**Background**

Schools and hobbyists want to show how goods are stacked on pallets, on an ordinary desk. We are a specialist maker selling through dealers, and plan a small 3D-printed palletising robot arm that picks up boxes by suction. Dealers want it as a kit or assembled, with every part replaceable using hand tools.

**Goals**

- Lift a 0.1 kg flat-topped box and keep it level within 3° without attention from the user.
- Pick from the table anywhere from 205 to 270 mm from the turning axis. Reach 290 mm at the most favourable height.
- Build a stack 200 mm high, top box included, at 250 mm out.
- Swing through at least 160°, with every driven axis at 90° per second.
- Return to a place within 3 mm.
- Stand free on a level bench, loaded, throughout the 290 mm reach.
- Let owners fit a tool of their own instead of the suction cup without dismantling the wrist.

**Constraints**

- 200 a year. Parts, printing and labour together should stay below €170.
- Our trade is filament printing, with a little hand finishing. The print beds are 220 mm square, and we have no machine tools for metal.
- The foot takes no more than 130 × 130 mm of bench.
- Mass below 1.7 kg with everything except the control box.
- Our existing control box supplies it: 12 V, 30 W at most, stepper motor outputs of 1.2 A peak and switched 12 V outputs. Motor leads end in four-way JST XH plugs, switched loads in two-way ones.
- Indoor use at 15 to 30 °C, running or holding position for an eight-hour day.

# The design

**What a 0.1 kg box asks of the arm**

1. **Links of 140 mm.** The elbow opens to 150°, so the greatest reach is 2 × 140 × sin 75° + 52.5 (wrist to cup) = 323 mm. On the table the cup works from 183 to 301 mm. Links of 125 mm would stop at 266 mm there, short of the 270 asked. With its drive tail the forearm is 195.5 mm long and still fits the bed.

2. **Load cases.** I estimate 0.09 kg for wrist and tool, 0.045 for the forearm, 0.11 for rods and plates, and 0.095 for upper arm and lever.
   - Shoulder, upper arm level: about 0.325 kg acts at the elbow, as the turret carries part of the rods. 0.325 × 9.81 × 0.14 = 0.45 N·m, or 0.48 with the arm itself.
   - Elbow, forearm level: (0.19 × 140 + 0.045 × 65 + 0.03 × 70) × 9.81 / 1000 = 0.31 N·m.
   - Overturning at full reach: 0.1 × 323 + 0.09 × 295 + 0.045 × 200 + 0.11 × 130 + 0.095 × 47 = 87 kg·mm, or 0.85 N·m.
   - Cup pressed fully in: 4 N × 52.5 mm = 0.21 N·m at the wrist.

**Keeping the motors off the arm**

3. **Both arm motors sit on the turret.** A 0.27 kg motor at the elbow would add 0.37 N·m to the shoulder, making 0.85. Instead, a 40 mm lever on the shoulder axis moves a 40 mm forearm tail through a parallel rod.

4. **One belt stage of 20 to 90 teeth.** A 38 mm long NEMA 17 stepper holds 0.4 N·m at 1.5 A. At 1.2 A peak the joint stalls at 0.4 × 1.2 / (√2 × 1.5) × 4.5 = 1.02 N·m, and I rate it at 70 %, 0.71. A 60-tooth pulley would give 0.48, with nothing left for acceleration. A planetary gearbox would work but costs more than a printed pulley and a stock 200 mm belt. One full step is 0.4°, or 2.3 mm at full reach.

5. **Base drive.** The loaded arm's inertia is about 0.025 kg·m². Reaching 90°/s in 0.2 s takes 0.20 N·m of the 0.71.

**A wrist that levels itself**

6. **Rods, not a fourth motor.** A wrist motor costs money and loads the shoulder as an elbow motor would. Two parallelograms carry the turret's attitude to the wrist. They also take the cup's 52.5 mm overhang off the drives.

7. **Ears placed away from dead points.** The rear ears are 32 mm from their pivots and 23° up; the front ones are 25 mm and 52° up. Over the full travel the rear rods stay at least 23° from their dead point and the front rods 38°. A post on the stabiliser stops the upper arm at 48° back, 6° past its working limit.

8. **Rods on both sides.** One set would pull the wrist askew, as it lies beside the middle plane. Two sets balance, at the price of two more rods and a plate. The worst pull is 0.21 / (0.032 × sin 23°) = 17 N for the pair. I want 6 mm between these rods and the elbow nut. A straight front rod leaves 4.6 mm, so the rods are cranked by 11.5 mm.

**Printed links on steel joints**

9. **The shoulder, elbow and wrist bolts clamp only steel.** Plastic under a tight bolt creeps and the joint loosens. Across the shoulder, sleeves and bearing inner rings add up to 54 mm, the width over the cheeks. The outer sleeves are pressed through the cheeks.

10. **One seat size.** F686 and F624 bearings are both 13 mm outside, so one reamer finishes all 22 seats.

11. **Sprung base bearing.** A 51105 thrust bearing carries the turret, and two F686 guide its 6 mm shoulder screw. A 37 N/mm spring compressed 2.7 mm gives 100 N. With 11 N of weight, all balls stay loaded up to 111 × 16.75 / 2 = 0.93 N·m, against 0.85. That is too close on estimated masses: the turret's tilt has to be measured, and a stiffer spring fitted if it rocks.

12. **PLA for links, PETG round motors.** Each motor loses 1.2² × 1.5 = 2.2 W and should settle near 45 °C. That is close to where PLA creeps, so socket and turret are PETG. The pump tray is PETG too.

13. **Drive rod.** Stretched out at stall it carries 1.02 / (0.04 × sin 30°) = 51 N. With PLA at 2400 MPa, its 9 × 6 mm section buckles at about π² × 2400 × 148 / 140² = 179 N.

**Foot, air and leads**

14. **A 125 mm ring under three legs.** It is open behind, because the base motor hangs to 4 mm above the bench. A 105 mm ring would take less bench and less print, but its edge would resist only 1.5 kg × 52.5 = 79 kg·mm, less than the 87 at full reach, and it could tip with a load far out. This one resists 1.5 × 62.5 = 94. Its eight sides are equal: with four sides only as wide as the legs, the edges between the legs would lie 57.6 mm out and resist 86. Before release a tipping test must show how gently the arm has to stop with the 94 − 87 = 7 kg·mm that this leaves for braking. Stopping the shoulder from 90°/s in 0.2 s takes about as much, so the arm must brake more slowly far out, or the foot take ballast, which isn't in the model yet: 0.15 kg would add 9 kg·mm. Two holes take 4 mm wood screws for loaded work far out.

15. **Suction.** A 20 mm bellows cup at −50 kPa should hold about 0.05 × 200 = 10 N on an effective 16 mm, against 1 N of load. Its holder gives 10 mm of spring travel, so height errors press on the arm with about 4 N at most. Pump and venting valve stand on a tray beside the arm.

16. **Leads and tube.** The turret leads rise through a slit guide behind the cheeks. These leads and the tube have a loose turn on the table for the swing.

**Making**

- Rods, lever and plates: printed flat, 60 % fill, so in-plane loads run along the layers.
- Upper arm and forearm: printed lying, 40 % fill, with all close bores reamed in one jig, which sets the centre distance.
- Turret and socket: printed upright, with the seats that share an axis reamed in line.
- Pulleys: teeth upright, no flanges, chamfered where the belt slips on.
- Bought: motors, pinions, belts, bearings, sleeves, screws, cup holder, cup, pump and valve. No metal is machined here.

**Assembly and service**

1. Press in most bearings; fix the pinions. The shoulder bearings of lever and upper arm follow once their spacers are in, and the fork's left bearing once the forearm is in place.
2. Join ring, legs and socket, with the base motor under its shelf.
3. Hang each belt on its pinion, bring the pulley into the slack loop and draw it out to its axis. Motor screws are tightened before the pulley covers them.
4. Fit the base bolt and spring, then the arm motors and the upper arm. Pass the shoulder bolt half way, fit the lever and push the bolt home.
5. Add stabiliser, forearm with wrist block, and elbow plates.
6. Hang the five rods; fit tool, tube and leads.

A levelling rod comes off with two screws, the tool plate with two.

**Check against the brief**

| Target | Verdict |
|---|---|
| 0.1 kg load | Met by calculation: 0.48 and 0.31 N·m against 0.71 |
| Level within 3° | To be tested; play in the rod bearings makes the tool droop |
| Table 205–270 mm; reach 290 mm | Met: 183–301 mm; 323 mm |
| Stack 200 mm at 250 mm | Met: 228 mm |
| Swing 160° | Met: 180° |
| 90°/s | Met by calculation: motors turn at 68 rpm, which takes about 4 of the 12 V, and starting the shoulder in 0.2 s takes 0.48 + 0.06 N·m of the 0.71 |
| Return within 3 mm | To be tested; a full step is 2.3 mm, and play adds to it |
| Free standing to 290 mm, loaded | Not shown: 94 kg·mm against 87 at full reach is 8 % on estimated masses, and a quick stop uses it up; braking or ballast is to be settled and tested, and until then loaded work far out needs the bench screws |
| Own tool | Dovetail under the tool plate; to be tested |
| Foot 130 × 130 mm | Met: 125 × 127 mm with motor |
| 1.7 kg | Met by estimate: 1.50 kg |
| 12 V, 30 W | Met by estimate: motors 3 × 2.2, pump 3 and valve 2.5 make 12 W; motion at 3 × 0.71 N·m adds 3 and the drivers about 4, so 19 W |
| Eight-hour day | To be tested at 30 °C, the top of the 15–30 °C range, above all creep near the motors |
| Plugs for the control box | Met: three four-way, two two-way |
| 220 mm print beds | Met: the longest print is 195.5 mm |
| Parts replaceable with hand tools | To be tested, above all for the pressed bearings |
| €170 | Not costed: part quotes, printing hours and labour at 200 a year have to be added up before release; served by printed links, one belt stage, passive levelling and a single bearing-seat size |

Open weak spots: there is no brake, so the arm sinks when power goes. It needs a brake or balance spring, unless the buyer, still to be asked, can live without. There are no home switches, so it is set to its start position by hand, where 0.5° of error moves the cup 3 mm at full reach. The cheeks' front edges have holes for switches. The controller must keep the elbow between 38° and 150°, or links touch; whether the existing box can do this, and read switches, is also to be asked.

design.py (build123d, millimetres) builds the pieces and their assembly, and ends with product, the parts list, where each made piece names the folder of its shop programs. Its other words: bodies: what moves as one, the first standing still; joins: how the copies of a body hold; joints: a tree, each at 0 in the pose drawn; flexible: thin and springy; stops: copies that meet at the end of a range; loops: pins that close a linkage; couples: gears, screws, belts and cables; springs: their two ends; cables: drawn only; order: each copy with the way it comes from, and how far; show: about six seconds of the product at work; beside: lies by the product; in_place: wound, tied or threaded where it sits; yearly: how many are made in a year; spec: the ratings, loads, sizes and flows of such a product; aside: pushed off its place meanwhile; drives: what moves each axis; tools: tool points with their payload. Part 1 of 3:

FILE: design.py
"""Printed palletising arm: three steppers, three belts, levelling rods on both sides and a suction cup.

Links are drawn in side view: x to the rear or along the link, y up, z toward the arm's left.
"""

from math import asin, atan2, cos, degrees, pi, radians, sin, sqrt, tan

from build123d import *


# Linkage
LINK = 140  # upper arm, forearm and all five rods, between centres
LEVER = 40  # drive lever and forearm tail
REAR_EAR, REAR_EAR_ANGLE = 32, 23  # first levelling parallelogram
FRONT_EAR, FRONT_EAR_ANGLE = 25, 128  # second levelling parallelogram
SHOULDER_Z = 132
CUP_REACH = 52.5

# Pose and travel
BASE_ANGLE, BASE_SWING = -57, 90  # the arm against the middle leg
LEAN, LEAN_MIN, LEAN_MAX = 71, -42, 90  # upper arm, forward of upright
LEAN_STOP = -48  # it meets the stabiliser's post, 19 short of the rear rods' dead point
DIP, DIP_MIN, DIP_MAX = 73, -5, 90  # forearm, below level

# Fits. Faces that screws and washers bear on lie a whole number of 0.2 layers above the print bed.
LEAD_IN = 0.4
EDGE = 0.6
M3_CLEAR, M4_CLEAR, M6_CLEAR = 3.4, 4.3, 6.6
M3_PILOT = 2.5  # for thread-forming screws DIN 7500
M3_HEAD_BORE, M3_HEAD_DEPTH = 6, 2.6
M4_NUT_POCKET = 7.3  # across flats, for ISO 4032 M4
PRESS = SLIP = 0.05  # a reamed hole is so much under or over its steel part
BENCH_HOLE_D = 4.5  # for a 4 mm pan-head wood screw

# Flanged bearings F686ZZ and F624ZZ, thrust bearing 51105
BEARING_D, BEARING_W, FLANGE_D, FLANGE_W = 13, 5, 15, 1
SEAT_D, FLANGE_SEAT_D = BEARING_D - PRESS, 15.6
THRUST_BORE, THRUST_D, THRUST_H, THRUST_WASHER = 25, 42, 11, 3.2
THRUST_BALL, THRUST_CIRCLE = 5.5, 33.5
SHIM, SHIM_D, END_SHIM_D = 1, 10, 8  # they bear on an inner ring only
M4_WASHER, M5_WASHER, M6_WASHER = 0.8, 1, 1.6
M4_NUT = 3.2

# The bolts of shoulder, elbow and wrist clamp only steel: sleeves and inner rings. The prints are pressed on those
SPACER_D, SHORT_SPACER, LONG_SPACER = 8, 2, 14
SPACER_SEAT_D = SPACER_D - PRESS

# The base bolt is a shoulder screw. Its nut is tight on the shoulder, and a spring of 37 N/mm, 2.7 short of its free length,
# presses the 51105 shut with 100 N through the lower F686 (C0 440 N). With the turret's weight that keeps all its balls loaded
# up to 0.93 N m of overturning, against 0.85 at full reach
BASE_BOLT_D, BASE_BOLT_L, BASE_BOLT_THREAD = 6, 50, (5, 9.5)
BASE_SPRING_WIRE, BASE_SPRING_MEAN_D, BASE_SPRING_FREE = 1.6, 8, 14.5

# Stepper 17HS4401S, NEMA 17
MOTOR_W, MOTOR_L, MOTOR_SCREWS = 42.3, 38, 31
MOTOR_FRONT_CAP, MOTOR_REAR_CAP, CAP_CORNER, STACK_CORNER = 8, 10, 4, 6
MOTOR_PILOT_D, MOTOR_PILOT_H = 22, 2
SHAFT_D, SHAFT_L, SHAFT_FLAT, SHAFT_FLAT_L = 5, 23.5, 2, 19
TIE_SCREW_SEAT, TIE_SCREW_L = 2.4, 30
CONNECTOR_W, CONNECTOR_OUT = 15, 25.2
PLUG_X, PLUG_L, PLUG_IN, PLUG_W, PLUG_T, PLUG_GRIP = 22.9, 6.85, 4, 12.6, 3.2, 0.04
PLUG_COLLAR = (4.5, 13.8)
MOTOR_GRIP, MOTOR_SCREW_L = 4, 8  # of the print under a motor screw's flange, and the screw
MOTOR_SCREW_FLANGE, MOTOR_SCREW_RECESS = 6.9, 7.4
MOTOR_SLIDE = 0.8  # outward only: the slots' inner ends stop the motor 0.2 inside CENTRES, where the shortest belt is taut

# GT2 belt stage, 20 to 90 teeth
PITCH, PITCH_LINE = 2, 0.254
PULLEY_TEETH, PINION_TEETH, BELT_TEETH = 90, 20, 100
PULLEY_R, PINION_R = PULLEY_TEETH * PITCH / (2 * pi), PINION_TEETH * PITCH / (2 * pi)
CENTRES = 38.3
TOOTH_R, TOOTH_H, TOOTH_FLANK, TOOTH_ROOT = 0.555, 0.75, 13, 0.15  # 2GT, 1.49 across its root fillets; straight flanks
PRINTED_PLAY, HOBBED_PLAY, TOOTH_CHAMFER = 0.08, 0.02, 0.5  # round the belt's tooth in a groove, and where the belt slips on
BELT_W, BELT_BACK = 6, 0.63
PINION_D, PINION_HUB, PINION_TRACK, PINION_L = 16, 7.5, 7.2, 16
PINION_MID = PINION_HUB + PINION_TRACK / 2
SET_SCREW_L = 5

# Pedestal
RING_R, RING_INNER_R, RING_H, RING_NUT_DEPTH = 62.5, 39.5, 5, 3.8
RING_GAP = 45  # open behind, for the base motor
BENCH_HOLES = (29, 36)  # one in each end of the ring, clear of the motor's shelf above
LEG_W, LEG_ANGLES = 38, (-90, 0, 180)
FOOT_TOP, FOOT_R, FOOT_HEEL_R, FOOT_SCREW_R, FOOT_RELIEF_D = 10.5, 52.5, 46.5, 47, 7.8
LEG_TOP, LEG_TOP_R, LEG_FLANGE, LEG_FLANGE_R = 39, 32.5, 4, 20.5
LEG_KNEE_R, LEG_KNEE_Z = 29.5, 24.5
LEG_SCREWS, TOP_SCREW_R = 30, 25.3
SOCKET_R, SOCKET_BAND, SOCKET_TOP, SOCKET_TOP_R, SOCKET_TOP_SIDE = 33.5, 45.4, 54, 26, 31
SOCKET_POCKET, SOCKET_RIM = 7.6, 49.4  # hexagon round each leg screw's head, and the height of its outer wall
THRUST_Z, SOCKET_BOSS_D, SOCKET_BOSS_TOP = 46, 23, 52
SHELF_Z, SHELF_T, SHELF_W, SHELF_END, SHELF_RIB, SHELF_WELL = 42, 5, 48, 60, 3.5, 26
LUG_X, LUG_Y, LUG_H = 30.5, (19, 29), 5
BASE_PULLEY_Z, BASE_PULLEY_H, BASE_BELT_Z = 55, 13, 58.5

# Turret, from the shoulder axis
CHEEK_IN, CHEEK_T, CHEEK_HALF = 21, 6, 21.5
CHEEK_OUT = CHEEK_IN + CHEEK_T
CHEEK_TOP, CHEEK_SHOULDER, CHEEK_CROWN, CHEEK_THROAT = 9, -3.5, (-8.5, 1), -5
FLOOR_Y, FLOOR_T = BASE_PULLEY_Z + BASE_PULLEY_H - SHOULDER_Z, 5.6
FLOOR_TOP = FLOOR_Y + FLOOR_T
GUSSET, LIP, LIP_H, TOE, TRIP_TOE = 3, 32, 1.2, 33.5, 35.5
WEDGE_H, WEDGE_L = 2, 7  # at the foot of each cheek, between the motor's screws
FLOOR_SCREWS = 28  # square
EDGE_HOLES, EDGE_HOLE_DEPTH = (-29.3, -39.3), 8.5
EAR_FLATS, EAR_NUT_DEPTH = 13, 4
BAR_T, BAR_W, BAR_Y = 4.4, 57, (-43.5, -25)  # stabiliser
GUIDE_X, GUIDE_Z, GUIDE_TOP, GUIDE_WALL = (30.5, 38), (-20, -10), -2, 1.8  # wire guide
GUIDE_SLIT = 1.4  # takes a flat lead edgewise, as its plug would not pass
POST_Z, POST_FACE = (-12.5, -6), (18, 24)  # the stop post, and from where to where along the upper arm it bears

# Arm pulleys and hubs
PULLEY_T, PULLEY_GAP = 7, 0.5
PULLEY_IN = CHEEK_IN - PULLEY_GAP - PULLEY_T
WINDOW_R, WINDOW_ANGLE = (12.5, 23.5), 35
HUB_W, HUB_CORNER, HUB_SCREW_R = 25, 3, 12
BUSH_BORE, BUSH_L = 8.4, 4  # half in the pulley's seat and half in the link's: it lines them up, and centres the spacer
DOWEL_D, DOWEL_L, DOWEL_R, DOWEL_ANGLE, DOWEL_DEPTH = 3, 8, 18, 28, 4.8  # pressed into the link, it clocks the pulley
DOWEL_SEAT_D, DOWEL_SLOT = DOWEL_D - 0.02, (4.2, 3.2)  # in the link, and along the pulley's radius

# Upper arm and lever
ARM_LEFT, ARM_WALL, TINE_T, HEAD_FLATS = 4.5, 4, 6, 20
ARM_TIP_DEPTH = 15
ARM_SUNK = SHORT_SPACER - SHIM  # of the shoulder bearing
SHOULDER_FLOAT = 0.4  # under the flange of each link's shoulder bearing, so that it meets its spacer and the bolt doesn't load the balls
TINE_FLANGE = LONG_SPACER / 2 + BEARING_W
RAMP = (97, 114.5)
ARM_WINDOW, ARM_WINDOW_START, ARM_WINDOW_PITCH, ARM_WINDOWS, ARM_WINDOW_LAND = 14.5, 20, 19, 5, 1.5
FORK_ROOT = ARM_WINDOW_START + ARM_WINDOWS * ARM_WINDOW_PITCH
RUNG_FRONT, RUNG_REAR = 1.2, (2.5, 4.5)
LEVER_IN = ARM_LEFT + SHIM
LEVER_T = PULLEY_IN - LEVER_IN
TIP_FLATS, DRIVE_ROD_Z, LEVER_NUT_DEPTH = 12.5, 2.5, 1.6

# Forearm
FOREARM_W, FOREARM_DEPTH, FOREARM_TIP_DEPTH, WRIST_HEAD_FLATS = 13, 20.5, 8.5, 18.5
FOREARM_RAIL, FOREARM_WINDOW, FOREARM_WINDOW_START, FOREARM_WINDOW_PITCH, FOREARM_WINDOWS = 3.2, 13, 14.5, 20, 6
TAIL_STEP, TAIL_BOSS_D, TAIL_BOSS_H = 11, 10, 2
WRIST_FLOAT = 0.2  # under each wrist bearing's flange, so that the two meet and the bolt doesn't load their balls
NOTCH_X, NOTCH_W, NOTCH_DEPTH = 35.5, 2.5, 1

# Rods
ROD_W, ROD_T, ROD_CREST, DRIVE_ROD_W, DRIVE_ROD_CREST = 10, 6, 4, 9, 6
KNEE = (25, 11.5)
EYE_FLATS, EYE_SUNK = 20.5, 0.6

# Elbow plates
PLATE_IN, PLATE_T, PLATE_SUNK = 14, 6, 1
PLATE_OUT = PLATE_IN + PLATE_T
PLATE_HUB, PLATE_CROWN, PLATE_BOSS_X, PLATE_BOSS_SLOPE = 21, 14, 18.5, 2

# Wrist block and tool plate, from the wrist axis
BLOCK_HALF, BLOCK_BOTTOM, BLOCK_FRONT, BLOCK_STEP, BLOCK_SHELF = 18, -7, -20, -7, -33
WRIST_EAR_OUT, WRIST_EAR_REAR, WRIST_SLOT_X, WRIST_WALL_TOP = 15, 13, -17.5, 13
TOOL_T, TOOL_HALF, TOOL_FRONT, TOOL_SHOULDER, TOOL_NECK, TOOL_CORNER = 9.6, 25, -70, -37, -29, 3
DOVETAIL_H, DOVETAIL_W, DOVETAIL_MOUTH = 3.6, 23.5, 18
DOVETAIL_ROOT, DOVETAIL_LIP = 1.2, 0.6  # the sharp inside corner and the sharp lip are blunted
TOOL_SCREW_X, TOOL_SCREWS, TOOL_SCREW_SUNK = -26.5, 25, 1.8
SPARE_HOLE_X, SPARE_HOLES, SPARE_HOLE_D = -45, 35, 2

# Cup holder, M10 x 1, heights from the wrist axis
GUIDE_D, GUIDE_BOTTOM, GUIDE_HEAD, STROKE = 10, 3.2, 18.6, 10
HOLDER_NUT_FLATS, HOLDER_NUT_H, HOLDER_NUT_SUNK = 13, 2.5, 2.6
PLUNGER_D, PLUNGER_NECK_D, PLUNGER_STEP, AIR_BORE = 6, 5, 5.6, 2.5
SPRING_SEAT, ADAPTER_Y, ADAPTER_FLATS = -16.4, (-26, -17.5), 11.5
SPRING_D, SPRING_WIRE, SPRING_COILS = 8.6, 0.5, 4  # free length 23.6, fitted 19.6: 1.2 N at rest, 4 N pushed in
SEAL_T, BARB_FLATS, BARB_HEX, BARB_L = 1, 7, 2.4, 7.5
CUP_D, CUP_TOP, CUP_H, CUP_COLLAR_D, CUP_COLLAR_H, NIPPLE_D = 20, -27.5, 16, 14, 7.5, 6.5
CUP_BORE = 5.7  # stretched over the nipple, where it seals

# Tube, ties, leads, valve and pump
TUBE_D, WIRE_D = 5, 1  # silicone tube 3 x 5
TIE_W, TIE_T, TIE_HEAD, FOREARM_TIE_X, ROD_TIE_X = 2.5, 0.8, 4.2, 96, 66
TUBE_EYE = TUBE_D + 0.4  # what a tie leaves the tube
PUMP_AT, PUMP_HEAD_D, PUMP_HEAD_L, PUMP_MOTOR_D, PUMP_MOTOR_L = (305, 11), 27, 27, 24.4, 31
NOZZLE_D, NOZZLE_L, NOZZLE_APART = 4.2, 7, 12
VALVE_Y, VALVE_FRAME, VALVE_HEAD_D, VALVE_HEAD_L = -52, (15, 20, 13), 12, 11
TRAY_T, TRAY_HALF, TRAY_Y, TRAY_HOLES = 2.4, 15, (-66, 66), ((8, -58), (8, -10))
TUNNEL_W, TUNNEL_H, SADDLE_L, PUMP_SADDLE_H = 3.4, 1.6, 20, 12.4
PUMP_Z, VALVE_Z, TUBE_POST_X, TUBE_POST_L = 18.4, 12.5, -32, 9
SLACK_X, LEAD_COIL_Y, TUBE_COIL_R = 235, 0, 24  # one loose turn on the table, for the base's swing
LEAD_END_X, LEAD_END_Y, LEAD_PLUG = 280, (22, 40, 58), (7.75, 12.3, 5)  # JST XH
SMALL_PLUG_X, SMALL_PLUG_W, PUMP_PLUG_Y, PIN_PITCH = 330, 7.3, 88, 2.5

UP = (Align.CENTER, Align.CENTER, Align.MIN)
DOWN = (Align.CENTER, Align.CENTER, Align.MAX)
FLIP = Rot(180, 0, 0)


def polar(radius, angle, about=(0, 0)):
    return about[0] + radius * cos(radians(angle)), about[1] + radius * sin(radians(angle))


def square(side):
    return [(x * side / 2, y * side / 2) for x in (-1, 1) for y in (-1, 1)]


def mirrored(points):
    """An outline from its half above the x axis."""
    return [*points, *((x, -y) for x, y in reversed(points) if y)]


def corners(flats, about=(0, 0)):
    """An octagon's corners, anticlockwise from the top of its right side."""
    return [polar(flats / 2 / cos(pi / 8), 22.5 + 45 * k, about) for k in range(8)]


def octagon(half, side):
    """A square with its corners cut, which leaves four sides of that length."""
    return mirrored([(half, side / 2), (side / 2, half), (-side / 2, half), (-half, side / 2)])


def level(z):
    return Plane.XY.offset(z)


def at_side(z):
    """Both faces at z from the middle plane, each looking outward."""
    return [Pos(0, 0, z), Pos(0, 0, -z) * FLIP]


def edge_holes(x):
    """The stabiliser's four screws, in line with the cheeks' rear edges."""
    return [Pos(x, y, side * (CHEEK_IN + CHEEK_T / 2)) * Rot(0, 90, 0) for y in EDGE_HOLES for side in (1, -1)]


REAR_PIN, FRONT_PIN = polar(REAR_EAR, REAR_EAR_ANGLE), polar(FRONT_EAR, FRONT_EAR_ANGLE)
HUB_SCREWS = [polar(HUB_SCREW_R, 45 + 90 * k) for k in range(4)]
DOWEL = polar(DOWEL_R, DOWEL_ANGLE)
HUB = mirrored([(HUB_W / 2, HUB_W / 2), (HUB_CORNER - HUB_W / 2, HUB_W / 2), (-HUB_W / 2, HUB_W / 2 - HUB_CORNER)])
FOOT_SCREWS = [polar(side * LEG_SCREWS / 2, a + 90, polar(FOOT_SCREW_R, a)) for a in LEG_ANGLES for side in (-1, 1)]
TOP_SCREWS = [polar(side * LEG_SCREWS / 2, a + 90, polar(TOP_SCREW_R, a)) for a in LEG_ANGLES for side in (-1, 1)]
MESH = (90 - DIP) % (360 / PULLEY_TEETH)  # from the back of each pulley to its next groove
VALVE_SIDE, VALVE_END = VALVE_HEAD_D / 2 + NOZZLE_L, VALVE_HEAD_L / 2 + VALVE_FRAME[1] + NOZZLE_L
# The tray's three saddles: where each stands, with x along what it holds, and its length, width and height
SADDLES = [(Pos(0, PUMP_AT[1] + PUMP_HEAD_L + SADDLE_L / 2 + 1) * Rot(0, 0, 90), SADDLE_L, PUMP_MOTOR_D, PUMP_SADDLE_H),
           (Pos(-NOZZLE_APART / 2, VALVE_Y + (VALVE_HEAD_L + VALVE_FRAME[1]) / 2) * Rot(0, 0, 90), SADDLE_L, VALVE_FRAME[0], VALVE_Z - VALVE_FRAME[2] / 2),
           (Pos(TUBE_POST_X, VALVE_Y), TUBE_POST_L, TUBE_EYE, VALVE_Z - TUBE_EYE / 2)]
BELT_SLANT = asin((PULLEY_R - PINION_R) / CENTRES)
BELT_LENGTH = 2 * CENTRES * cos(BELT_SLANT) + pi * (PULLEY_R + PINION_R) + 2 * BELT_SLANT * (PULLEY_R - PINION_R)


def bearing_seat(depth, sunk=0.0):
    """The tool for a flanged bearing's seat: down from a face at z = 0, with the flange's recess and a lead-in."""
    step = -sunk - FLANGE_W
    with BuildPart(mode=Mode.PRIVATE) as seat:
        with BuildSketch(Plane.XZ):
            Polygon((0, 0), (FLANGE_SEAT_D / 2, 0), (FLANGE_SEAT_D / 2, step), (SEAT_D / 2 + LEAD_IN, step),
                    (SEAT_D / 2, step - LEAD_IN), (SEAT_D / 2, -depth), (0, -depth), align=None)
        revolve(axis=Axis.Z)
    return seat.part


def dowel_hole():
    """The tool for a dowel's blind hole: down from z = 0, with a lead-in and the drill's point."""
    r = DOWEL_SEAT_D / 2
    with BuildPart(mode=Mode.PRIVATE) as hole:
        with BuildSketch(Plane.XZ):
            Polygon((0, 0), (r + LEAD_IN, 0), (r, -LEAD_IN), (r, -DOWEL_DEPTH), (0, -DOWEL_DEPTH - 0.6 * r), align=None)
        revolve(axis=Axis.Z)
    return hole.part


def through_bore(diameter, depth):
    """The tool for a bolt's or a bearing's bore: down from z = 0, with a lead-in at each mouth."""
    r = diameter / 2
    with BuildPart(mode=Mode.PRIVATE) as hole:
        with BuildSketch(Plane.XZ):
            Polygon((0, 0), (r + LEAD_IN, 0), (r, -LEAD_IN), (r, LEAD_IN - depth), (r + LEAD_IN, -depth), (0, -depth), align=None)
        revolve(axis=Axis.Z)
    return hole.part


def seat_mouth():
    """The tool for the lead-in of a seat's far end, which takes the locating bush: down from z = 0."""
    with BuildPart(mode=Mode.PRIVATE) as mouth:
        Cone(SEAT_D / 2, SEAT_D / 2 + LEAD_IN, LEAD_IN, align=DOWN)
    return mouth.part


def motor_seat(wall):
    """The tool for a NEMA 17 face at z = 0, in the middle of its travel along y: pilot slot, screw slots and sunk heads."""
    with BuildPart(mode=Mode.PRIVATE) as seat:
        with BuildSketch():
            SlotCenterToCenter(MOTOR_SLIDE, MOTOR_PILOT_D + 0.4, rotation=90)
            with Locations(*square(MOTOR_SCREWS)):
                SlotCenterToCenter(MOTOR_SLIDE, M3_CLEAR, rotation=90)
        extrude(amount=wall)
        with BuildSketch(level(MOTOR_GRIP)):
            with Locations(*square(MOTOR_SCREWS)):
                SlotCenterToCenter(MOTOR_SLIDE, MOTOR_SCREW_RECESS, rotation=90)
        extrude(amount=wall - MOTOR_GRIP)
    return seat.part


def tooth(play=0.0):
    """A 2GT tooth, so much larger all round. It stands on x = 0 and points to -x."""
    centre, radius, foot = (TOOTH_R - TOOTH_H, 0), TOOTH_R + play, BELT_BACK / 2
    x, y = polar(radius, 90 + TOOTH_FLANK, centre)
    half = y + (foot - x) * tan(radians(TOOTH_FLANK))
    with BuildSketch(mode=Mode.PRIVATE) as outline:
        with BuildLine():
            Polyline((x, -y), (foot, -half), (foot, half), (x, y))
            ThreePointArc((x, y), polar(radius, 180, centre), (x, -y))
        make_face()
    return outline.sketch


def toothed(teeth, play):
    """The outline of a GT2 wheel, with a groove on +x. The grooves' mouths are rounded for the belt's root fillets."""
    tip = teeth * PITCH / (2 * pi) - PITCH_LINE
    with BuildSketch(mode=Mode.PRIVATE) as notched:
        Circle(tip)
        with Locations((tip, 0)):
            add(tooth(play), mode=Mode.SUBTRACT)
        fillet(notched.vertices().group_by(Axis.X)[-1], TOOTH_ROOT)
    groove = notched.edges().sort_by(SortBy.LENGTH)[:-1]
    mouth = degrees(asin(max(v.Y for v in groove.vertices()) / tip))
    land = Edge.make_circle(tip, start_angle=mouth, end_angle=360 / teeth - mouth)
    with BuildSketch(mode=Mode.PRIVATE) as wheel:
        make_face([Rot(0, 0, 360 * k / teeth) * edge for k in range(teeth) for edge in (*groove, land)])
    return wheel.sketch


# Printed pieces


def make_base_ring():
    with BuildPart() as ring:
        with BuildSketch():
            Polygon(*corners(2 * RING_R), align=None)  # equal sides, so that it resists tipping alike all round
            Polygon(*octagon(RING_INNER_R, LEG_W), align=None, mode=Mode.SUBTRACT)
            Rectangle(RING_GAP, RING_R, align=(Align.CENTER, Align.MIN), mode=Mode.SUBTRACT)
        extrude(amount=RING_H)
        with Locations(*FOOT_SCREWS):
            Cylinder(M4_CLEAR / 2, RING_H, align=UP, mode=Mode.SUBTRACT)
        with Locations(*((side * BENCH_HOLES[0], BENCH_HOLES[1]) for side in (1, -1))):
            Hole(BENCH_HOLE_D / 2)
        with BuildSketch():  # nut pockets
            for k, spot in enumerate(FOOT_SCREWS):
                with Locations(spot):
                    RegularPolygon(M4_NUT_POCKET / 2, 6, major_radius=False, rotation=LEG_ANGLES[k // 2] + 90)
        extrude(amount=RING_NUT_DEPTH, mode=Mode.SUBTRACT)
    return ring.part


def make_leg():
    under = LEG_TOP - LEG_FLANGE
    with BuildPart() as leg:
        with BuildSketch(Plane.XZ):
            Polygon((RING_INNER_R, RING_H), (FOOT_R, RING_H), (FOOT_R, FOOT_TOP), (FOOT_HEEL_R, FOOT_TOP), (LEG_TOP_R, LEG_TOP),
                    (LEG_FLANGE_R, LEG_TOP), (LEG_FLANGE_R, under), (LEG_KNEE_R, under), (LEG_KNEE_R, LEG_KNEE_Z), align=None)
        extrude(amount=LEG_W / 2, both=True)
        with BuildSketch(level(FOOT_TOP)):
            for side in (-1, 1):
                with Locations((FOOT_SCREW_R, side * (LEG_SCREWS + FOOT_RELIEF_D) / 2)):
                    SlotCenterToCenter(FOOT_RELIEF_D, FOOT_RELIEF_D, rotation=90)
        extrude(amount=LEG_TOP, mode=Mode.SUBTRACT)
        for side in (-1, 1):
            with Locations((FOOT_SCREW_R, side * LEG_SCREWS / 2, FOOT_TOP)):
                Cylinder(M4_CLEAR / 2, FOOT_TOP - RING_H, align=DOWN, mode=Mode.SUBTRACT)
            with Locations((TOP_SCREW_R, side * LEG_SCREWS / 2, LEG_TOP)):
                Cylinder(M4_CLEAR / 2, LEG_FLANGE, align=DOWN, mode=Mode.SUBTRACT)
    return leg.part


def make_socket():
    shelf_top = SHELF_Z + SHELF_T
    with BuildPart() as socket:
        with BuildSketch(level(LEG_TOP)):
            Polygon(*octagon(SOCKET_R, LEG_W), align=None)
        extrude(amount=SOCKET_BAND - LEG_TOP)
        with BuildSketch(level(SOCKET_BAND)):
            Polygon(*octagon(SOCKET_R, LEG_W), align=None)
        with BuildSketch(level(SOCKET_TOP)):
            Polygon(*octagon(SOCKET_TOP_R, SOCKET_TOP_SIDE), align=None)
        loft(ruled=True)
        # Motor shelf between two ribs
        with BuildSketch(Plane.YZ):
            Polygon((LUG_Y[0], SHELF_Z), (SHELF_END, SHELF_Z), (SHELF_END, shelf_top), (CENTRES, SOCKET_TOP), (LUG_Y[0], SOCKET_TOP), align=None)
        extrude(amount=SHELF_W / 2, both=True)
        with Locations((0, SHELF_WELL, shelf_top)):
            Box(SHELF_W - 2 * SHELF_RIB, SHELF_END, SOCKET_TOP, align=(Align.CENTER, Align.MIN, Align.MIN), mode=Mode.SUBTRACT)
        with BuildSketch(level(SHELF_Z)):
            with Locations((0, CENTRES + MOTOR_SLIDE / 2)):
                Polygon(*octagon(MOTOR_W / 2 + MOTOR_SLIDE + 0.5, MOTOR_W - 2 * CAP_CORNER), align=None)
        extrude(amount=LEG_TOP - SHELF_Z, mode=Mode.SUBTRACT)
        with Locations((0, CENTRES + MOTOR_SLIDE / 2, SHELF_Z)):
            add(motor_seat(SOCKET_TOP - SHELF_Z), mode=Mode.SUBTRACT)
        with BuildSketch(Plane.XZ.offset(-LUG_Y[1])):
            Polygon((SHELF_W / 2, SHELF_Z), (LUG_X, SOCKET_TOP - LUG_H), (LUG_X, SOCKET_TOP), (SHELF_W / 2, SOCKET_TOP), align=None)
        extrude(amount=LUG_Y[1] - LUG_Y[0])
        # Pocket of the 51105 bearing and seats of two F686
        with BuildSketch(Plane.XZ):
            rim = THRUST_D / 2 + 0.15
            Polygon((SOCKET_BOSS_D / 2, THRUST_Z), (rim, THRUST_Z), (rim, SOCKET_TOP - LEAD_IN), (rim + LEAD_IN, SOCKET_TOP),
                    (0, SOCKET_TOP), (0, SOCKET_BOSS_TOP), (SOCKET_BOSS_D / 2, SOCKET_BOSS_TOP), align=None)
        revolve(axis=Axis.Z, mode=Mode.SUBTRACT)
        with Locations((0, 0, SOCKET_BOSS_TOP)):
            add(through_bore(SEAT_D, SOCKET_BOSS_TOP - LEG_TOP), mode=Mode.SUBTRACT)
            add(bearing_seat(BEARING_W), mode=Mode.SUBTRACT)
        with BuildSketch(level(SOCKET_BAND)):
            for k, spot in enumerate(TOP_SCREWS):
                with Locations(spot):
                    RegularPolygon(SOCKET_POCKET / 2, 6, major_radius=False, rotation=LEG_ANGLES[k // 2] + 90)
        extrude(amount=SOCKET_TOP - SOCKET_BAND, mode=Mode.SUBTRACT)
        with BuildSketch(level(SOCKET_RIM)):  # each pocket opens outward, which leaves no knife edge
            for k, spot in enumerate(TOP_SCREWS):
                side, tip = 1 if k % 2 else -1, SOCKET_POCKET / 2 / cos(pi / 6)
                notch = [(0, -side * tip), (SOCKET_POCKET, -side * tip), (SOCKET_POCKET, side * (tip + SOCKET_POCKET)), (0, side * tip)]
                with Locations(spot):
                    Polygon(*notch[::side], align=None, rotation=LEG_ANGLES[k // 2])
        extrude(amount=SOCKET_TOP - SOCKET_RIM, mode=Mode.SUBTRACT)
        with Locations(*((x, y, LEG_TOP) for x, y in TOP_SCREWS)):
            Cylinder(M4_CLEAR / 2, SOCKET_BAND - LEG_TOP, align=UP, mode=Mode.SUBTRACT)
    return socket.part


def make_base_pulley():
    sunk = THRUST_Z + THRUST_H - BASE_PULLEY_Z
    with BuildPart() as pulley:
        Cylinder(PULLEY_R, BASE_PULLEY_H, align=UP)
        chamfer(pulley.faces().sort_by(Axis.Z)[0].edges(), TOOTH_CHAMFER + PITCH_LINE)
        with BuildSketch(Plane.XZ):  # groove for the 51105's shaft washer
            spigot, rim = THRUST_BORE / 2 - 0.15, THRUST_D / 2 + 0.5
            Polygon((spigot - LEAD_IN, 0), (rim, 0), (rim, sunk), (spigot, sunk), (spigot, LEAD_IN), align=None)
        revolve(axis=Axis.Z, mode=Mode.SUBTRACT)
        with Locations((0, 0, BASE_PULLEY_H)):
            add(through_bore(BASE_BOLT_D + SLIP, BASE_PULLEY_H), mode=Mode.SUBTRACT)
            with Locations(*square(FLOOR_SCREWS)):
                Hole(M3_PILOT / 2)
        extrude(toothed(PULLEY_TEETH, PRINTED_PLAY), amount=BASE_PULLEY_H, mode=Mode.INTERSECT)
    return pulley.part


def make_turret():
    ear, heel = corners(EAR_FLATS, REAR_PIN), CHEEK_HALF + GUSSET
    with BuildPart() as turret:
        with BuildSketch():
            Polygon((-LIP, FLOOR_Y), (heel, FLOOR_Y), (heel, FLOOR_TOP), (-heel, FLOOR_TOP), (-LIP, FLOOR_Y + LIP_H), align=None)
        extrude(amount=CHEEK_IN, both=True)
        toes = {1: [(1.5 * GUSSET - TOE, FLOOR_TOP), (-TOE, FLOOR_Y + LIP_H), (-TOE, FLOOR_Y)],
                -1: [(GUSSET - TRIP_TOE, FLOOR_TOP), (-TRIP_TOE, FLOOR_TOP - GUSSET), (LIP_H - TRIP_TOE, FLOOR_Y)]}
        for side, toe in toes.items():
            with BuildSketch(level(side * CHEEK_IN)):
                Polygon(*toe, (heel, FLOOR_Y), (heel, FLOOR_TOP), (CHEEK_HALF, FLOOR_TOP + GUSSET), (CHEEK_HALF, CHEEK_THROAT),
                        ear[7], *ear[:3], (CHEEK_CROWN[1], CHEEK_TOP), (CHEEK_CROWN[0], CHEEK_TOP), (-CHEEK_HALF, CHEEK_SHOULDER),
                        (-CHEEK_HALF, FLOOR_TOP + GUSSET), (-heel, FLOOR_TOP), align=None)
            extrude(amount=side * CHEEK_T)
        outer = turret.faces().sort_by(Axis.Z)
        chamfer([*outer[0].edges(), *outer[-1].edges()], EDGE)
        chamfer([e for e in turret.edges() if abs(abs(e.center().Z) - CHEEK_IN) < 0.01 and e.center().Y > FLOOR_TOP + GUSSET], LEAD_IN)
        for side, face in zip((1, -1), at_side(CHEEK_OUT)):
            with BuildSketch(Plane.YZ):
                wedge = [(FLOOR_TOP, side * (CHEEK_IN - WEDGE_H)), (FLOOR_TOP + WEDGE_H, side * CHEEK_IN), (FLOOR_TOP, side * CHEEK_IN)]
                Polygon(*wedge[::side], align=None)
            extrude(amount=WEDGE_L / 2, both=True)
            with Locations(face):
                add(through_bore(SPACER_SEAT_D, CHEEK_T), mode=Mode.SUBTRACT)
            with Locations(Pos(0, -CENTRES - MOTOR_SLIDE / 2) * face * FLIP):
                add(motor_seat(CHEEK_T), mode=Mode.SUBTRACT)
            with Locations(Pos(*REAR_PIN) * face):
                Cylinder(M4_CLEAR / 2, CHEEK_T, align=DOWN, mode=Mode.SUBTRACT)
            with BuildSketch(level(side * CHEEK_IN)):  # the ear's nut is sunk to clear the belt
                with Locations(REAR_PIN):
                    RegularPolygon(M4_NUT_POCKET / 2, 6, major_radius=False, rotation=30)
            extrude(amount=side * EAR_NUT_DEPTH, mode=Mode.SUBTRACT)
            for way in (1, -1):  # for the stabiliser behind, for switches in front
                with Locations(*(Pos(way * CHEEK_HALF, y, side * (CHEEK_IN + CHEEK_T / 2)) * Rot(0, way * 90, 0) for y in EDGE_HOLES)):
                    Hole(M3_PILOT / 2, EDGE_HOLE_DEPTH)
        with Locations(Pos(0, FLOOR_TOP) * Rot(-90, 0, 0)):
            add(through_bore(M6_CLEAR, FLOOR_T), mode=Mode.SUBTRACT)
            with Locations(*square(FLOOR_SCREWS)):
                CounterBoreHole(M3_CLEAR / 2, M3_HEAD_BORE / 2, M3_HEAD_DEPTH, FLOOR_T)
    return turret.part


def make_stabiliser():
    """Ties the cheeks together behind, leads the motors' wires up through a guide, and stops the upper arm folding back."""
    back = CHEEK_HALF + BAR_T
    low, high = (polar(arm_half(x), LEAN_STOP, polar(x, 90 + LEAN_STOP)) for x in POST_FACE)
    with BuildPart() as bar:
        with Locations((CHEEK_HALF, BAR_Y[0])):
            Box(BAR_T, BAR_Y[1] - BAR_Y[0], BAR_W, align=(Align.MIN, Align.MIN, Align.CENTER))
        chamfer(bar.edges().filter_by(Axis.X), 2 * EDGE)
        with BuildSketch(level(GUIDE_Z[0])):
            Polygon((back, BAR_Y[1] - (GUIDE_X[1] - back)), (GUIDE_X[1], BAR_Y[1]), (GUIDE_X[1], GUIDE_TOP), (GUIDE_X[0], GUIDE_TOP),
                    (GUIDE_X[0], BAR_Y[1] + GUIDE_X[0] - back), (back, BAR_Y[1]), align=None)
        extrude(amount=GUIDE_Z[1] - GUIDE_Z[0])
        with BuildSketch(level(POST_Z[0])):
            Polygon((CHEEK_HALF, BAR_Y[0]), (back, BAR_Y[0]), (GUIDE_X[0], BAR_Y[1] - GUSSET), (GUIDE_X[0], GUIDE_TOP), polar(GUSSET, LEAN_STOP, high),
                    high, low, (CHEEK_HALF, low[1] - LEAD_IN), align=None)
        extrude(amount=POST_Z[1] - POST_Z[0])
        with BuildSketch(Plane.XZ):
            with Locations((sum(GUIDE_X) / 2, sum(GUIDE_Z) / 2)):
                RectangleRounded(GUIDE_X[1] - GUIDE_X[0] - 2 * GUIDE_WALL, GUIDE_Z[1] - GUIDE_Z[0] - 2 * GUIDE_WALL, EDGE)
            with Locations((GUIDE_X[0] + GUIDE_WALL, sum(GUIDE_Z) / 2)):
                Rectangle(GUIDE_SLIT, GUIDE_Z[1] - GUIDE_Z[0], align=(Align.MIN, Align.MIN))
        extrude(amount=-BAR_Y[0], mode=Mode.SUBTRACT)
        with Locations(*edge_holes(back)):
            Hole(M3_CLEAR / 2, BAR_T)
    return bar.part


def make_arm_pulley():
    with BuildPart() as pulley:
        Cylinder(PULLEY_R, PULLEY_T, align=UP)
        chamfer(pulley.faces().sort_by(Axis.Z)[-1].edges(), TOOTH_CHAMFER + PITCH_LINE)
        with BuildSketch():
            for turn in range(0, 360, 90):
                with BuildLine():
                    inner, outer = (CenterArc((0, 0), r, turn - WINDOW_ANGLE / 2, WINDOW_ANGLE) for r in WINDOW_R)
                    Line(inner @ 0, outer @ 0)
                    Line(inner @ 1, outer @ 1)
                make_face()
        extrude(amount=PULLEY_T, mode=Mode.SUBTRACT)
        chamfer([e for window in pulley.faces().sort_by(Axis.Z)[-1].inner_wires() for e in window.edges()], LEAD_IN)
        with Locations((0, 0, PULLEY_T)):
            add(bearing_seat(PULLEY_T), mode=Mode.SUBTRACT)
            with Locations(*HUB_SCREWS):
                CounterBoreHole(M3_CLEAR / 2, M3_HEAD_BORE / 2, M3_HEAD_DEPTH)
        with Locations(FLIP):
            add(seat_mouth(), mode=Mode.SUBTRACT)
        with BuildSketch():
            with Locations(DOWEL):
                SlotOverall(*DOWEL_SLOT, rotation=DOWEL_ANGLE)
        extrude(amount=DOWEL_DEPTH, mode=Mode.SUBTRACT)
        extrude(toothed(PULLEY_TEETH, PRINTED_PLAY), amount=PULLEY_T, mode=Mode.INTERSECT)
    return pulley.part


def make_lever():
    tip = corners(TIP_FLATS, (LEVER, 0))
    with BuildPart() as lever:
        with BuildSketch(level(LEVER_IN)):
            Polygon(*HUB, tip[6], tip[7], tip[0], tip[1], align=None)
        extrude(amount=LEVER_T)
        with BuildSketch(level(LEVER_IN)):  # brings the drive rod in line with the forearm's tail
            with Locations((LEVER, 0)):
                Circle(TIP_FLATS / 2 - EDGE)
        extrude(amount=DRIVE_ROD_Z - LEVER_IN)
        with Locations(Pos(0, 0, LEVER_IN) * FLIP):
            add(bearing_seat(LEVER_T, SHOULDER_FLOAT), mode=Mode.SUBTRACT)
        with Locations(at_side(PULLEY_IN)[0]):
            add(seat_mouth(), mode=Mode.SUBTRACT)
            with Locations(DOWEL):
                add(dowel_hole(), mode=Mode.SUBTRACT)
        with Locations(*HUB_SCREWS):
            Hole(M3_PILOT / 2)
        with Locations((LEVER, 0)):
            Hole(M4_CLEAR / 2)
        with BuildSketch(level(PULLEY_IN)):
            with Locations((LEVER, 0)):
                RegularPolygon(M4_NUT_POCKET / 2, 6, major_radius=False)
        extrude(amount=-LEVER_NUT_DEPTH, mode=Mode.SUBTRACT)
    return lever.part


def arm_half(x):
    return (HUB_W + (ARM_TIP_DEPTH - HUB_W) * (x - HUB_W / 2) / (LINK - HUB_W / 2)) / 2


def make_upper_arm():
    """x runs from the shoulder to the elbow, so +y is the front."""
    tine_in = PULLEY_IN - TINE_T
    with BuildPart() as arm:
        with BuildSketch():
            Polygon(*HUB, (LINK, -ARM_TIP_DEPTH / 2), (LINK, ARM_TIP_DEPTH / 2), align=None)
            Polygon(*corners(HEAD_FLATS, (LINK, 0)), align=None)
        extrude(amount=PULLEY_IN, both=True)
        with BuildSketch(Plane.XZ):  # room for the lever on the left
            Polygon((-HUB_W, ARM_LEFT), (RAMP[0], ARM_LEFT), (RAMP[1], PULLEY_IN), (-HUB_W, PULLEY_IN), align=None)
        extrude(amount=HUB_W, both=True, mode=Mode.SUBTRACT)
        with BuildSketch(Plane.XZ):
            right, left = ARM_WALL - PULLEY_IN, ARM_LEFT - ARM_WALL
            for k in range(ARM_WINDOWS):
                start = ARM_WINDOW_START + k * ARM_WINDOW_PITCH
                end = start + ARM_WINDOW
                flare = [(end, -tine_in), (end, tine_in), (end - ARM_WINDOW_LAND, tine_in)]
                Polygon((start, right), *(flare if k == ARM_WINDOWS - 1 else [(end, right), (end, left)]), (start, left), align=None)
            with Locations((FORK_ROOT, 0)):
                Rectangle(LINK, 2 * tine_in, align=(Align.MIN, Align.CENTER))
        extrude(amount=HUB_W, both=True, mode=Mode.SUBTRACT)
        with BuildSketch():  # the last rung is eased for the forearm in front, and for its tail behind
            rung, half = FORK_ROOT - ARM_WINDOW_PITCH + ARM_WINDOW, arm_half(FORK_ROOT)
            Polygon((FORK_ROOT - 2 * RUNG_FRONT, half + RUNG_FRONT), (FORK_ROOT, half - RUNG_FRONT), (FORK_ROOT, half + RUNG_FRONT), align=None)
            Polygon((rung, -HUB_W), (FORK_ROOT, -HUB_W), (FORK_ROOT, RUNG_REAR[1] - half), (rung, RUNG_REAR[0] - half), align=None)
        extrude(amount=tine_in, both=True, mode=Mode.SUBTRACT)
        with Locations((0, 0, ARM_LEFT)):
            add(bearing_seat(ARM_LEFT + PULLEY_IN, ARM_SUNK + SHOULDER_FLOAT), mode=Mode.SUBTRACT)
        with Locations(at_side(PULLEY_IN)[1]):
            add(seat_mouth(), mode=Mode.SUBTRACT)
            with Locations(DOWEL):
                add(dowel_hole(), mode=Mode.SUBTRACT)
        with Locations(*(Pos(LINK, 0) * face for face in at_side(PULLEY_IN))):
            add(bearing_seat(TINE_T, PULLEY_IN - TINE_FLANGE), mode=Mode.SUBTRACT)
        with Locations(*HUB_SCREWS):
            Hole(M3_PILOT / 2)
    return arm.part


def forearm_half(x):
    return (FOREARM_DEPTH + (FOREARM_TIP_DEPTH - FOREARM_DEPTH) * x / LINK) / 2


def make_forearm():
    """x runs from the elbow to the wrist, so +y is the underside."""
    tail, half = corners(TIP_FLATS, (-LEVER, 0)), FOREARM_W / 2
    with BuildPart() as forearm:
        with BuildSketch():
            Polygon(*mirrored([(LINK, forearm_half(LINK)), (0, forearm_half(0)), tail[2], tail[3]]), align=None)
            Polygon(*corners(WRIST_HEAD_FLATS, (LINK, 0)), align=None)
            for k in range(FOREARM_WINDOWS):
                start = FOREARM_WINDOW_START + k * FOREARM_WINDOW_PITCH
                Polygon(*mirrored([(x, forearm_half(x) - FOREARM_RAIL) for x in (start + FOREARM_WINDOW, start)]), align=None, mode=Mode.SUBTRACT)
        extrude(amount=half, both=True)
        sides = forearm.faces().sort_by(Axis.Z)
        chamfer([*sides[0].edges(), *sides[-1].edges()], LEAD_IN)
        with Locations((-TAIL_STEP, 0, DRIVE_ROD_Z)):
            Box(LEVER, 2 * FOREARM_DEPTH, FOREARM_W, align=(Align.MAX, Align.CENTER, Align.MAX), mode=Mode.SUBTRACT)
        with Locations((-LEVER, 0, DRIVE_ROD_Z)):  # reaches into the drive rod's eye
            Cylinder(TAIL_BOSS_D / 2, TAIL_BOSS_H, align=DOWN)
        with Locations((NOTCH_X, NOTCH_DEPTH - forearm_half(NOTCH_X))):
            Box(NOTCH_W, 2 * NOTCH_DEPTH, FOREARM_W, align=(Align.CENTER, Align.MAX, Align.CENTER), mode=Mode.SUBTRACT)
        with Locations((0, 0, half)):
            add(through_bore(SPACER_SEAT_D, FOREARM_W), mode=Mode.SUBTRACT)
        with Locations(*(Pos(LINK, 0) * face for face in at_side(half))):
            add(bearing_seat(half, half - BEARING_W + WRIST_FLOAT), mode=Mode.SUBTRACT)
        with Locations((-LEVER, 0)):
            Hole(M4_CLEAR / 2)
    return forearm.part


def shank(knee, width):
    """A rod's outline between its eyes, mitred at the knee."""
    first, second = atan2(knee[1], knee[0]), atan2(knee[1], knee[0] - LINK) - pi
    mitre = width / 2 / cos((first - second) / 2)
    edges = [[polar(side * width / 2, degrees(first) + 90), polar(side * mitre, degrees(first + second) / 2 + 90, knee),
              polar(side * width / 2, degrees(second) + 90, (LINK, 0))] for side in (-1, 1)]
    return [*edges[0], *reversed(edges[1])] if knee[1] else [edges[0][0], edges[0][2], edges[1][2], edges[1][0]]


def rod(knee, width, crest, seats):
    """A rod on its flat face, with two long chamfers and an octagonal eye at each end. seats: the tools for its two bores."""
    eyes = [Rot(0, 0, degrees(atan2(knee[1], knee[0]))), Pos(LINK, 0) * Rot(0, 0, degrees(atan2(knee[1], knee[0] - LINK)))]
    bevel, eye = (width - crest) / 2, corners(EYE_FLATS)
    neck = EYE_FLATS / 2 + eye[0][1] - crest / 2
    with BuildPart() as part:
        with BuildSketch():
            Polygon(*shank(knee, width), align=None)
        extrude(amount=ROD_T)
        chamfer([e for e in part.faces().sort_by(Axis.Z)[-1].edges() if e.length > 1.5 * width], bevel)
        with BuildSketch():
            with Locations(*eyes):
                Polygon((neck, crest / 2), *eye[1:7], (neck, -crest / 2), align=None)
        extrude(amount=ROD_T)
        for x, seat in zip((0, LINK), seats):
            with Locations((x, 0, ROD_T)):
                add(seat, mode=Mode.SUBTRACT)
    return part.part


def make_drive_rod():
    """Its two bearings go in from opposite sides."""
    return rod((LINK / 2, 0), DRIVE_ROD_W, DRIVE_ROD_CREST, [bearing_seat(ROD_T), through_bore(SEAT_D, ROD_T)])


def make_cranked_rod():
    """Left rear and right front. The crank clears the elbow's bolt."""
    return rod(KNEE, ROD_W, ROD_CREST, [bearing_seat(ROD_T, EYE_SUNK)] * 2)


def make_mirrored_rod():
    """Left front and right rear."""
    with BuildPart() as part:
        mirror(make_cranked_rod(), about=Plane.XZ)
    return part.part


def make_left_elbow_plate():
    hub, rear, front = corners(PLATE_HUB), corners(EAR_FLATS, REAR_PIN), corners(EAR_FLATS, FRONT_PIN)
    low, high = rear[6][1], rear[1][1]
    with BuildPart() as plate:
        with BuildSketch(level(PLATE_IN)):
            Polygon(*hub[4:], (hub[0][0], low - GUSSET), (hub[0][0] + GUSSET, low), *rear[6:], *rear[:3], (PLATE_CROWN, front[2][1]),
                    *front[2:5], (hub[3][0], front[4][1] - hub[3][0] + front[4][0]), align=None)
        extrude(amount=PLATE_T)
        chamfer(plate.faces().sort_by(Axis.Z)[-1].edges(), 2 * EDGE)
        for z, start in ((PLATE_OUT - 2 * EDGE, PLATE_BOSS_X), (CHEEK_OUT, PLATE_BOSS_X + PLATE_BOSS_SLOPE)):
            with BuildSketch(level(z)):  # brings the rear rod in line with the turret's ear
                Polygon((start, low), *rear[6:], *rear[:2], (start, high), align=None)
        loft(ruled=True)
        with Locations((0, 0, PLATE_OUT)):
            add(bearing_seat(PLATE_T, PLATE_SUNK), mode=Mode.SUBTRACT)
        with Locations(REAR_PIN, FRONT_PIN):
            Hole(M4_CLEAR / 2)
        with BuildSketch(level(PLATE_IN)):  # nut pocket
            with Locations(REAR_PIN):
                RegularPolygon(M4_NUT_POCKET / 2, 6, major_radius=False)
        extrude(amount=EAR_NUT_DEPTH, mode=Mode.SUBTRACT)
    return plate.part


def make_right_elbow_plate():
    with BuildPart() as plate:
        mirror(make_left_elbow_plate(), about=Plane.XY)
    return plate.part


def make_wrist_block():
    ear, slot = corners(EAR_FLATS, FRONT_PIN), FOREARM_W / 2 + SHIM
    with BuildPart() as block:
        with BuildSketch():
            Polygon((BLOCK_SHELF, BLOCK_BOTTOM), (WRIST_EAR_REAR + BLOCK_BOTTOM, BLOCK_BOTTOM), (WRIST_EAR_REAR, 0), (WRIST_EAR_REAR, -BLOCK_BOTTOM),
                    (WRIST_EAR_REAR - BLOCK_BOTTOM - ear[1][1], ear[1][1]), *ear[2:5], (BLOCK_FRONT, ear[4][1] + ear[4][0] - BLOCK_FRONT),
                    (BLOCK_FRONT, 0), (BLOCK_SHELF, 0), align=None)
        extrude(amount=BLOCK_HALF, both=True)
        chamfer(block.faces().sort_by(Axis.X)[0].edges().filter_by(Axis.Y), 2)
        with Locations((WRIST_SLOT_X, 0)):
            Box(LINK, LINK, 2 * slot, align=(Align.MIN, Align.CENTER, Align.CENTER), mode=Mode.SUBTRACT)
        with Locations((BLOCK_STEP, WRIST_WALL_TOP)):  # room for the rods' nuts
            Box(LINK, LINK, 2 * PLATE_IN, align=(Align.MAX, Align.MIN, Align.CENTER), mode=Mode.SUBTRACT)
        for face in at_side(WRIST_EAR_OUT):
            with Locations(Pos(BLOCK_STEP, 0) * face):
                Box(LINK, LINK, BLOCK_HALF, align=(Align.MIN, Align.CENTER, Align.MIN), mode=Mode.SUBTRACT)
            with Locations(face):
                add(through_bore(SPACER_SEAT_D, WRIST_EAR_OUT - slot), mode=Mode.SUBTRACT)
        with Locations(*(Pos(*FRONT_PIN) * face for face in at_side(BLOCK_HALF))):
            Cone(EAR_FLATS / 2 - LEAD_IN, EAR_FLATS / 2 - LEAD_IN - (PLATE_OUT - BLOCK_HALF) + 0.5, PLATE_OUT - BLOCK_HALF, align=UP)
        with Locations(FRONT_PIN):
            Hole(M4_CLEAR / 2)
        with Locations(*(Pos(TOOL_SCREW_X, 0, side * TOOL_SCREWS / 2) * Rot(-90, 0, 0) for side in (1, 0, -1))):  # the middle one is spare
            Hole(M3_PILOT / 2, -BLOCK_BOTTOM)
    return block.part

def make_tool_plate():
    """z is up."""
    flank = [(0, DOVETAIL_MOUTH / 2), (DOVETAIL_LIP, DOVETAIL_MOUTH / 2), (DOVETAIL_H - DOVETAIL_ROOT, DOVETAIL_W / 2), (DOVETAIL_H, DOVETAIL_W / 2)]
    with BuildPart() as plate:
        with BuildSketch() as outline:
            Polygon(*mirrored([(BLOCK_FRONT - 0.3, BLOCK_HALF), (TOOL_NECK, BLOCK_HALF), (TOOL_SHOULDER, TOOL_HALF),
                               (TOOL_FRONT + TOOL_CORNER, TOOL_HALF), (TOOL_FRONT, TOOL_HALF - TOOL_CORNER)]), align=None)
            fillet(outline.vertices().group_by(Axis.X)[-1], TOOL_CORNER)
        extrude(amount=TOOL_T)
        with BuildSketch(Plane.XZ):
            Polygon(*((x - CUP_REACH, z) for z, x in mirrored(flank)[::-1]), align=None)
        extrude(amount=TOOL_HALF, both=True, mode=Mode.SUBTRACT)
        with Locations((-CUP_REACH, 0, TOOL_T)):
            add(through_bore(GUIDE_D + 0.4, TOOL_T - DOVETAIL_H - HOLDER_NUT_SUNK), mode=Mode.SUBTRACT)
        with BuildSketch(level(DOVETAIL_H)):  # the holder's lower nut is sunk
            with Locations((-CUP_REACH, 0)):
                RegularPolygon(HOLDER_NUT_FLATS / 2 + 0.2, 6, major_radius=False)
        extrude(amount=HOLDER_NUT_SUNK, mode=Mode.SUBTRACT)
        for side in (1, -1):
            with Locations((TOOL_SCREW_X, side * TOOL_SCREWS / 2, TOOL_T)):
                CounterBoreHole(M3_CLEAR / 2, M3_HEAD_BORE / 2, TOOL_SCREW_SUNK)
            with Locations((SPARE_HOLE_X, side * SPARE_HOLES / 2, TOOL_T)):
                Hole(SPARE_HOLE_D / 2, DOVETAIL_H)
    return plate.part


def make_pump_tray():
    """Pump, valve and the end of the arm's tube are each tied down on a saddle, through a tunnel under it"""
    tab = TUBE_POST_L / 2 + GUSSET
    with BuildPart() as tray:
        with BuildSketch() as outline:
            with Locations((0, TRAY_Y[0])):
                Rectangle(2 * TRAY_HALF, TRAY_Y[1] - TRAY_Y[0], align=(Align.CENTER, Align.MIN))
            with Locations((0, VALVE_Y)):
                Rectangle(tab - TUBE_POST_X, 2 * tab, align=(Align.MAX, Align.CENTER))
            fillet(outline.vertices(), GUSSET)
        extrude(amount=TRAY_T)
        for place, length, width, height in SADDLES:
            with Locations(place):
                Box(length, width, height, align=UP)
            with Locations(place * Pos(0, 0, TRAY_T)):
                Box(TUNNEL_W, width, TUNNEL_H, align=UP, mode=Mode.SUBTRACT)
        with Locations(SADDLES[0][0] * Pos(0, 0, PUMP_Z) * Rot(0, 90, 0)):
            Cylinder(PUMP_MOTOR_D / 2, SADDLE_L, mode=Mode.SUBTRACT)
        with Locations(*TRAY_HOLES):
            Hole(BENCH_HOLE_D / 2)
    return tray.part


# Bought pieces


def turned(*profile):
    """A solid of revolution about z from its (radius, z) outline."""
    with BuildPart() as part:
        with BuildSketch(Plane.XZ):
            Polygon(*profile, align=None)
        revolve(axis=Axis.Z)
    return part.part


def make_washer(bore, outside, thickness):
    with BuildPart() as washer:
        Cylinder(outside / 2, thickness, align=UP)
        Hole(bore / 2)
    return washer.part


def make_spacer(length):
    """A sleeve on an M6 bolt."""
    return make_washer(6.1, SPACER_D, length)


def make_dowel():
    """ISO 2338."""
    with BuildPart() as dowel:
        Cylinder(DOWEL_D / 2, DOWEL_L, align=UP)
        chamfer(dowel.edges().filter_by(GeomType.CIRCLE), DOWEL_D / 10)
    return dowel.part


def make_shoulder_screw():
    """After ISO 7379: the shoulder is ground to f9."""
    d, length = BASE_BOLT_THREAD
    with BuildPart() as screw:
        Cylinder(5, 4.5, align=UP)
        Cylinder(BASE_BOLT_D / 2, BASE_BOLT_L, align=DOWN)
        Cylinder(d / 2, BASE_BOLT_L + length, align=DOWN)
        ends = screw.faces().sort_by(Axis.Z)
        chamfer([*ends[0].edges(), *ends[-1].edges()], d / 10)
        with BuildSketch(level(4.5)):
            RegularPolygon(1.5, 6, major_radius=False)
        extrude(amount=-2.5, mode=Mode.SUBTRACT)
    return screw.part


def make_base_spring():
    return make_washer(BASE_SPRING_MEAN_D - BASE_SPRING_WIRE, BASE_SPRING_MEAN_D + BASE_SPRING_WIRE, BASE_SPRING_L)


def make_motor_screw():
    """ISO 7380-2, M3."""
    with BuildPart() as screw:
        Cylinder(2.6, 1.65, align=UP)
        fillet(screw.faces().sort_by(Axis.Z)[-1].edges(), 0.9)
        Cylinder(MOTOR_SCREW_FLANGE / 2, 0.7, align=UP)
        Cylinder(1.5, MOTOR_SCREW_L, align=DOWN)
        chamfer(screw.faces().sort_by(Axis.Z)[0].edges(), 0.35)
        with BuildSketch(level(1.65)):
            RegularPolygon(1, 6, major_radius=False)
        extrude(amount=-1.3, mode=Mode.SUBTRACT)
    return screw.part


def make_cap_screw(d, length):
    """ISO 4762."""
    head, key = {4: (7, 3), 6: (10, 5)}[d]
    with BuildPart() as screw:
        Cylinder(head / 2, d, align=UP)
        Cylinder(d / 2, length, align=DOWN)
        ends = screw.faces().sort_by(Axis.Z)
        chamfer([*ends[0].edges(), *ends[-1].edges()], d / 10)
        with BuildSketch(level(d)):
            RegularPolygon(key / 2, 6, major_radius=False)
        extrude(amount=-0.55 * d, mode=Mode.SUBTRACT)
    return screw.part


def make_pan_screw(length):
    """M3 with the head of ISO 7045."""
    with BuildPart() as screw:
        Cylinder(2.8, 2.4, align=UP)
        fillet(screw.faces().sort_by(Axis.Z)[-1].edges(), 1.3)
        Cylinder(1.5, length, align=DOWN)
        chamfer(screw.faces().sort_by(Axis.Z)[0].edges(), 0.35)
        with BuildSketch(level(2.4)):
            Rectangle(3, 0.7)
            Rectangle(0.7, 3)
        extrude(amount=-1.4, mode=Mode.SUBTRACT)
    return screw.part


def make_set_screw():
    with BuildPart() as screw:
        Cylinder(1.5, SET_SCREW_L, align=DOWN)
        chamfer(screw.faces().sort_by(Axis.Z)[0].edges(), 0.35)
        with BuildSketch():
            RegularPolygon(0.75, 6, major_radius=False)
        extrude(amount=-2, mode=Mode.SUBTRACT)
    return screw.part


def make_nut(d, flats, height, collar=0.0):
    """A hexagon nut; with a collar, a nylon-insert nut."""
    corner = flats / 2 / cos(pi / 6)
    drop = (corner - flats / 2) * tan(pi / 6) * 1.3
    with BuildPart() as nut:
        with BuildSketch():
            RegularPolygon(flats / 2, 6, major_radius=False)
        extrude(amount=height)
        with BuildSketch(Plane.XZ):
            Polygon((0, 0), (flats / 2 - 0.05, 0), (corner + 0.05, drop), (corner + 0.05, height - drop), (flats / 2 - 0.05, height), (0, height), align=None)
        revolve(axis=Axis.Z, mode=Mode.INTERSECT)
        if collar:
            with Locations((0, 0, height)):
                Cylinder(0.47 * flats, collar, align=UP)
            fillet(nut.faces().sort_by(Axis.Z)[-1].edges(), collar / 2)
        Hole(d / 2)
    return nut.part


def raceway(radius):
    """Where the balls of one ring run in the groove of the other."""
    return [(radius, -BEARING_W / 2 - 0.8), (radius - 0.4, -BEARING_W / 2 - 0.4), (radius - 0.4, -BEARING_W / 2 + 0.4), (radius, -BEARING_W / 2 + 0.8)]


def make_outer_ring(inner_d):
    """A flanged bearing's outer ring with its shields. The flange's face is at z = 0."""
    race, shield, gap = 5.4, 0.3, inner_d / 2 + 0.03
    return turned((gap, -shield), (race, -shield), (race, 0), (FLANGE_D / 2, 0), (FLANGE_D / 2, -FLANGE_W), (BEARING_D / 2, -FLANGE_W),
                  (BEARING_D / 2, 0.2 - BEARING_W), (BEARING_D / 2 - 0.2, -BEARING_W), (race, -BEARING_W), (race, shield - BEARING_W),
                  (gap, shield - BEARING_W), *raceway(gap))


def make_inner_ring(bore, outside):
    return turned((bore / 2, 0), (bore / 2, -BEARING_W), (outside / 2, -BEARING_W), *raceway(outside / 2), (outside / 2, 0))


def make_thrust_seat():
    """The 51105's housing washer."""
    with BuildPart() as seat:
        Cylinder(THRUST_D / 2, THRUST_WASHER, align=UP)
        with Locations((0, 0, THRUST_H / 2)):
            Cylinder(THRUST_D / 2 - 1, 1)
            Torus(THRUST_CIRCLE / 2, THRUST_BALL / 2)
        Hole(THRUST_BORE / 2 + 0.5)
    return seat.part


def make_thrust_washer():
    with BuildPart() as washer:
        with Locations((0, 0, THRUST_H)):
            Cylinder(THRUST_D / 2, THRUST_WASHER, align=DOWN)
        Hole(THRUST_BORE / 2)
        with Locations((0, 0, THRUST_H / 2)):
            Torus(THRUST_CIRCLE / 2, THRUST_BALL / 2 + 0.02, mode=Mode.SUBTRACT)
    return washer.part


def make_stepper():
    """The face is at z = 0; the connector on the rear cap opens toward the face."""
    rear = MOTOR_REAR_CAP - MOTOR_L
    with BuildPart() as motor:
        for top, length, half, corner in ((0, MOTOR_FRONT_CAP, MOTOR_W / 2, CAP_CORNER), (rear, MOTOR_REAR_CAP, MOTOR_W / 2, CAP_CORNER),
                                          (-MOTOR_FRONT_CAP, -rear - MOTOR_FRONT_CAP, MOTOR_W / 2 - 0.25, STACK_CORNER)):
            with BuildSketch(level(top)) as section:
                Polygon(*octagon(half, 2 * (half - corner)), align=None)
                fillet(section.vertices(), 2)
            extrude(amount=-length)
        with BuildSketch(level(rear)) as hood:
            Rectangle(CONNECTOR_OUT, CONNECTOR_W, align=(Align.MIN, Align.CENTER))
            fillet(hood.vertices().group_by(Axis.X)[-1], 1)
        extrude(amount=-MOTOR_REAR_CAP)
        with Locations((PLUG_X, 0, rear)):
            Box(PLUG_T - PLUG_GRIP, PLUG_W - PLUG_GRIP, PLUG_IN, align=DOWN, mode=Mode.SUBTRACT)
        Cylinder(MOTOR_PILOT_D / 2, MOTOR_PILOT_H, align=UP)
        with Locations(Pos(0, 0, -MOTOR_L) * FLIP):
            CounterBoreHole(SHAFT_D / 2 + 0.03, 4.7, 2.5)
            with Locations(*square(MOTOR_SCREWS)):
                CounterBoreHole(1.5, 3.3, TIE_SCREW_SEAT)
    return motor.part


def make_stepper_shaft():
    with BuildPart() as shaft:
        with Locations((0, 0, SHAFT_L)):
            Cylinder(SHAFT_D / 2, SHAFT_L + MOTOR_L - 1.5, align=DOWN)
        chamfer(shaft.edges().filter_by(GeomType.CIRCLE), LEAD_IN)
        with Locations((0, 0, 2.45 - MOTOR_L)):  # the rear bearing's inner ring
            Cylinder(3.9, 0.4, align=DOWN)
        with Locations((SHAFT_FLAT, 0, SHAFT_L)):
            Box(SHAFT_D, SHAFT_D, SHAFT_FLAT_L, align=(Align.MIN, Align.CENTER, Align.MAX), mode=Mode.SUBTRACT)
    return shaft.part
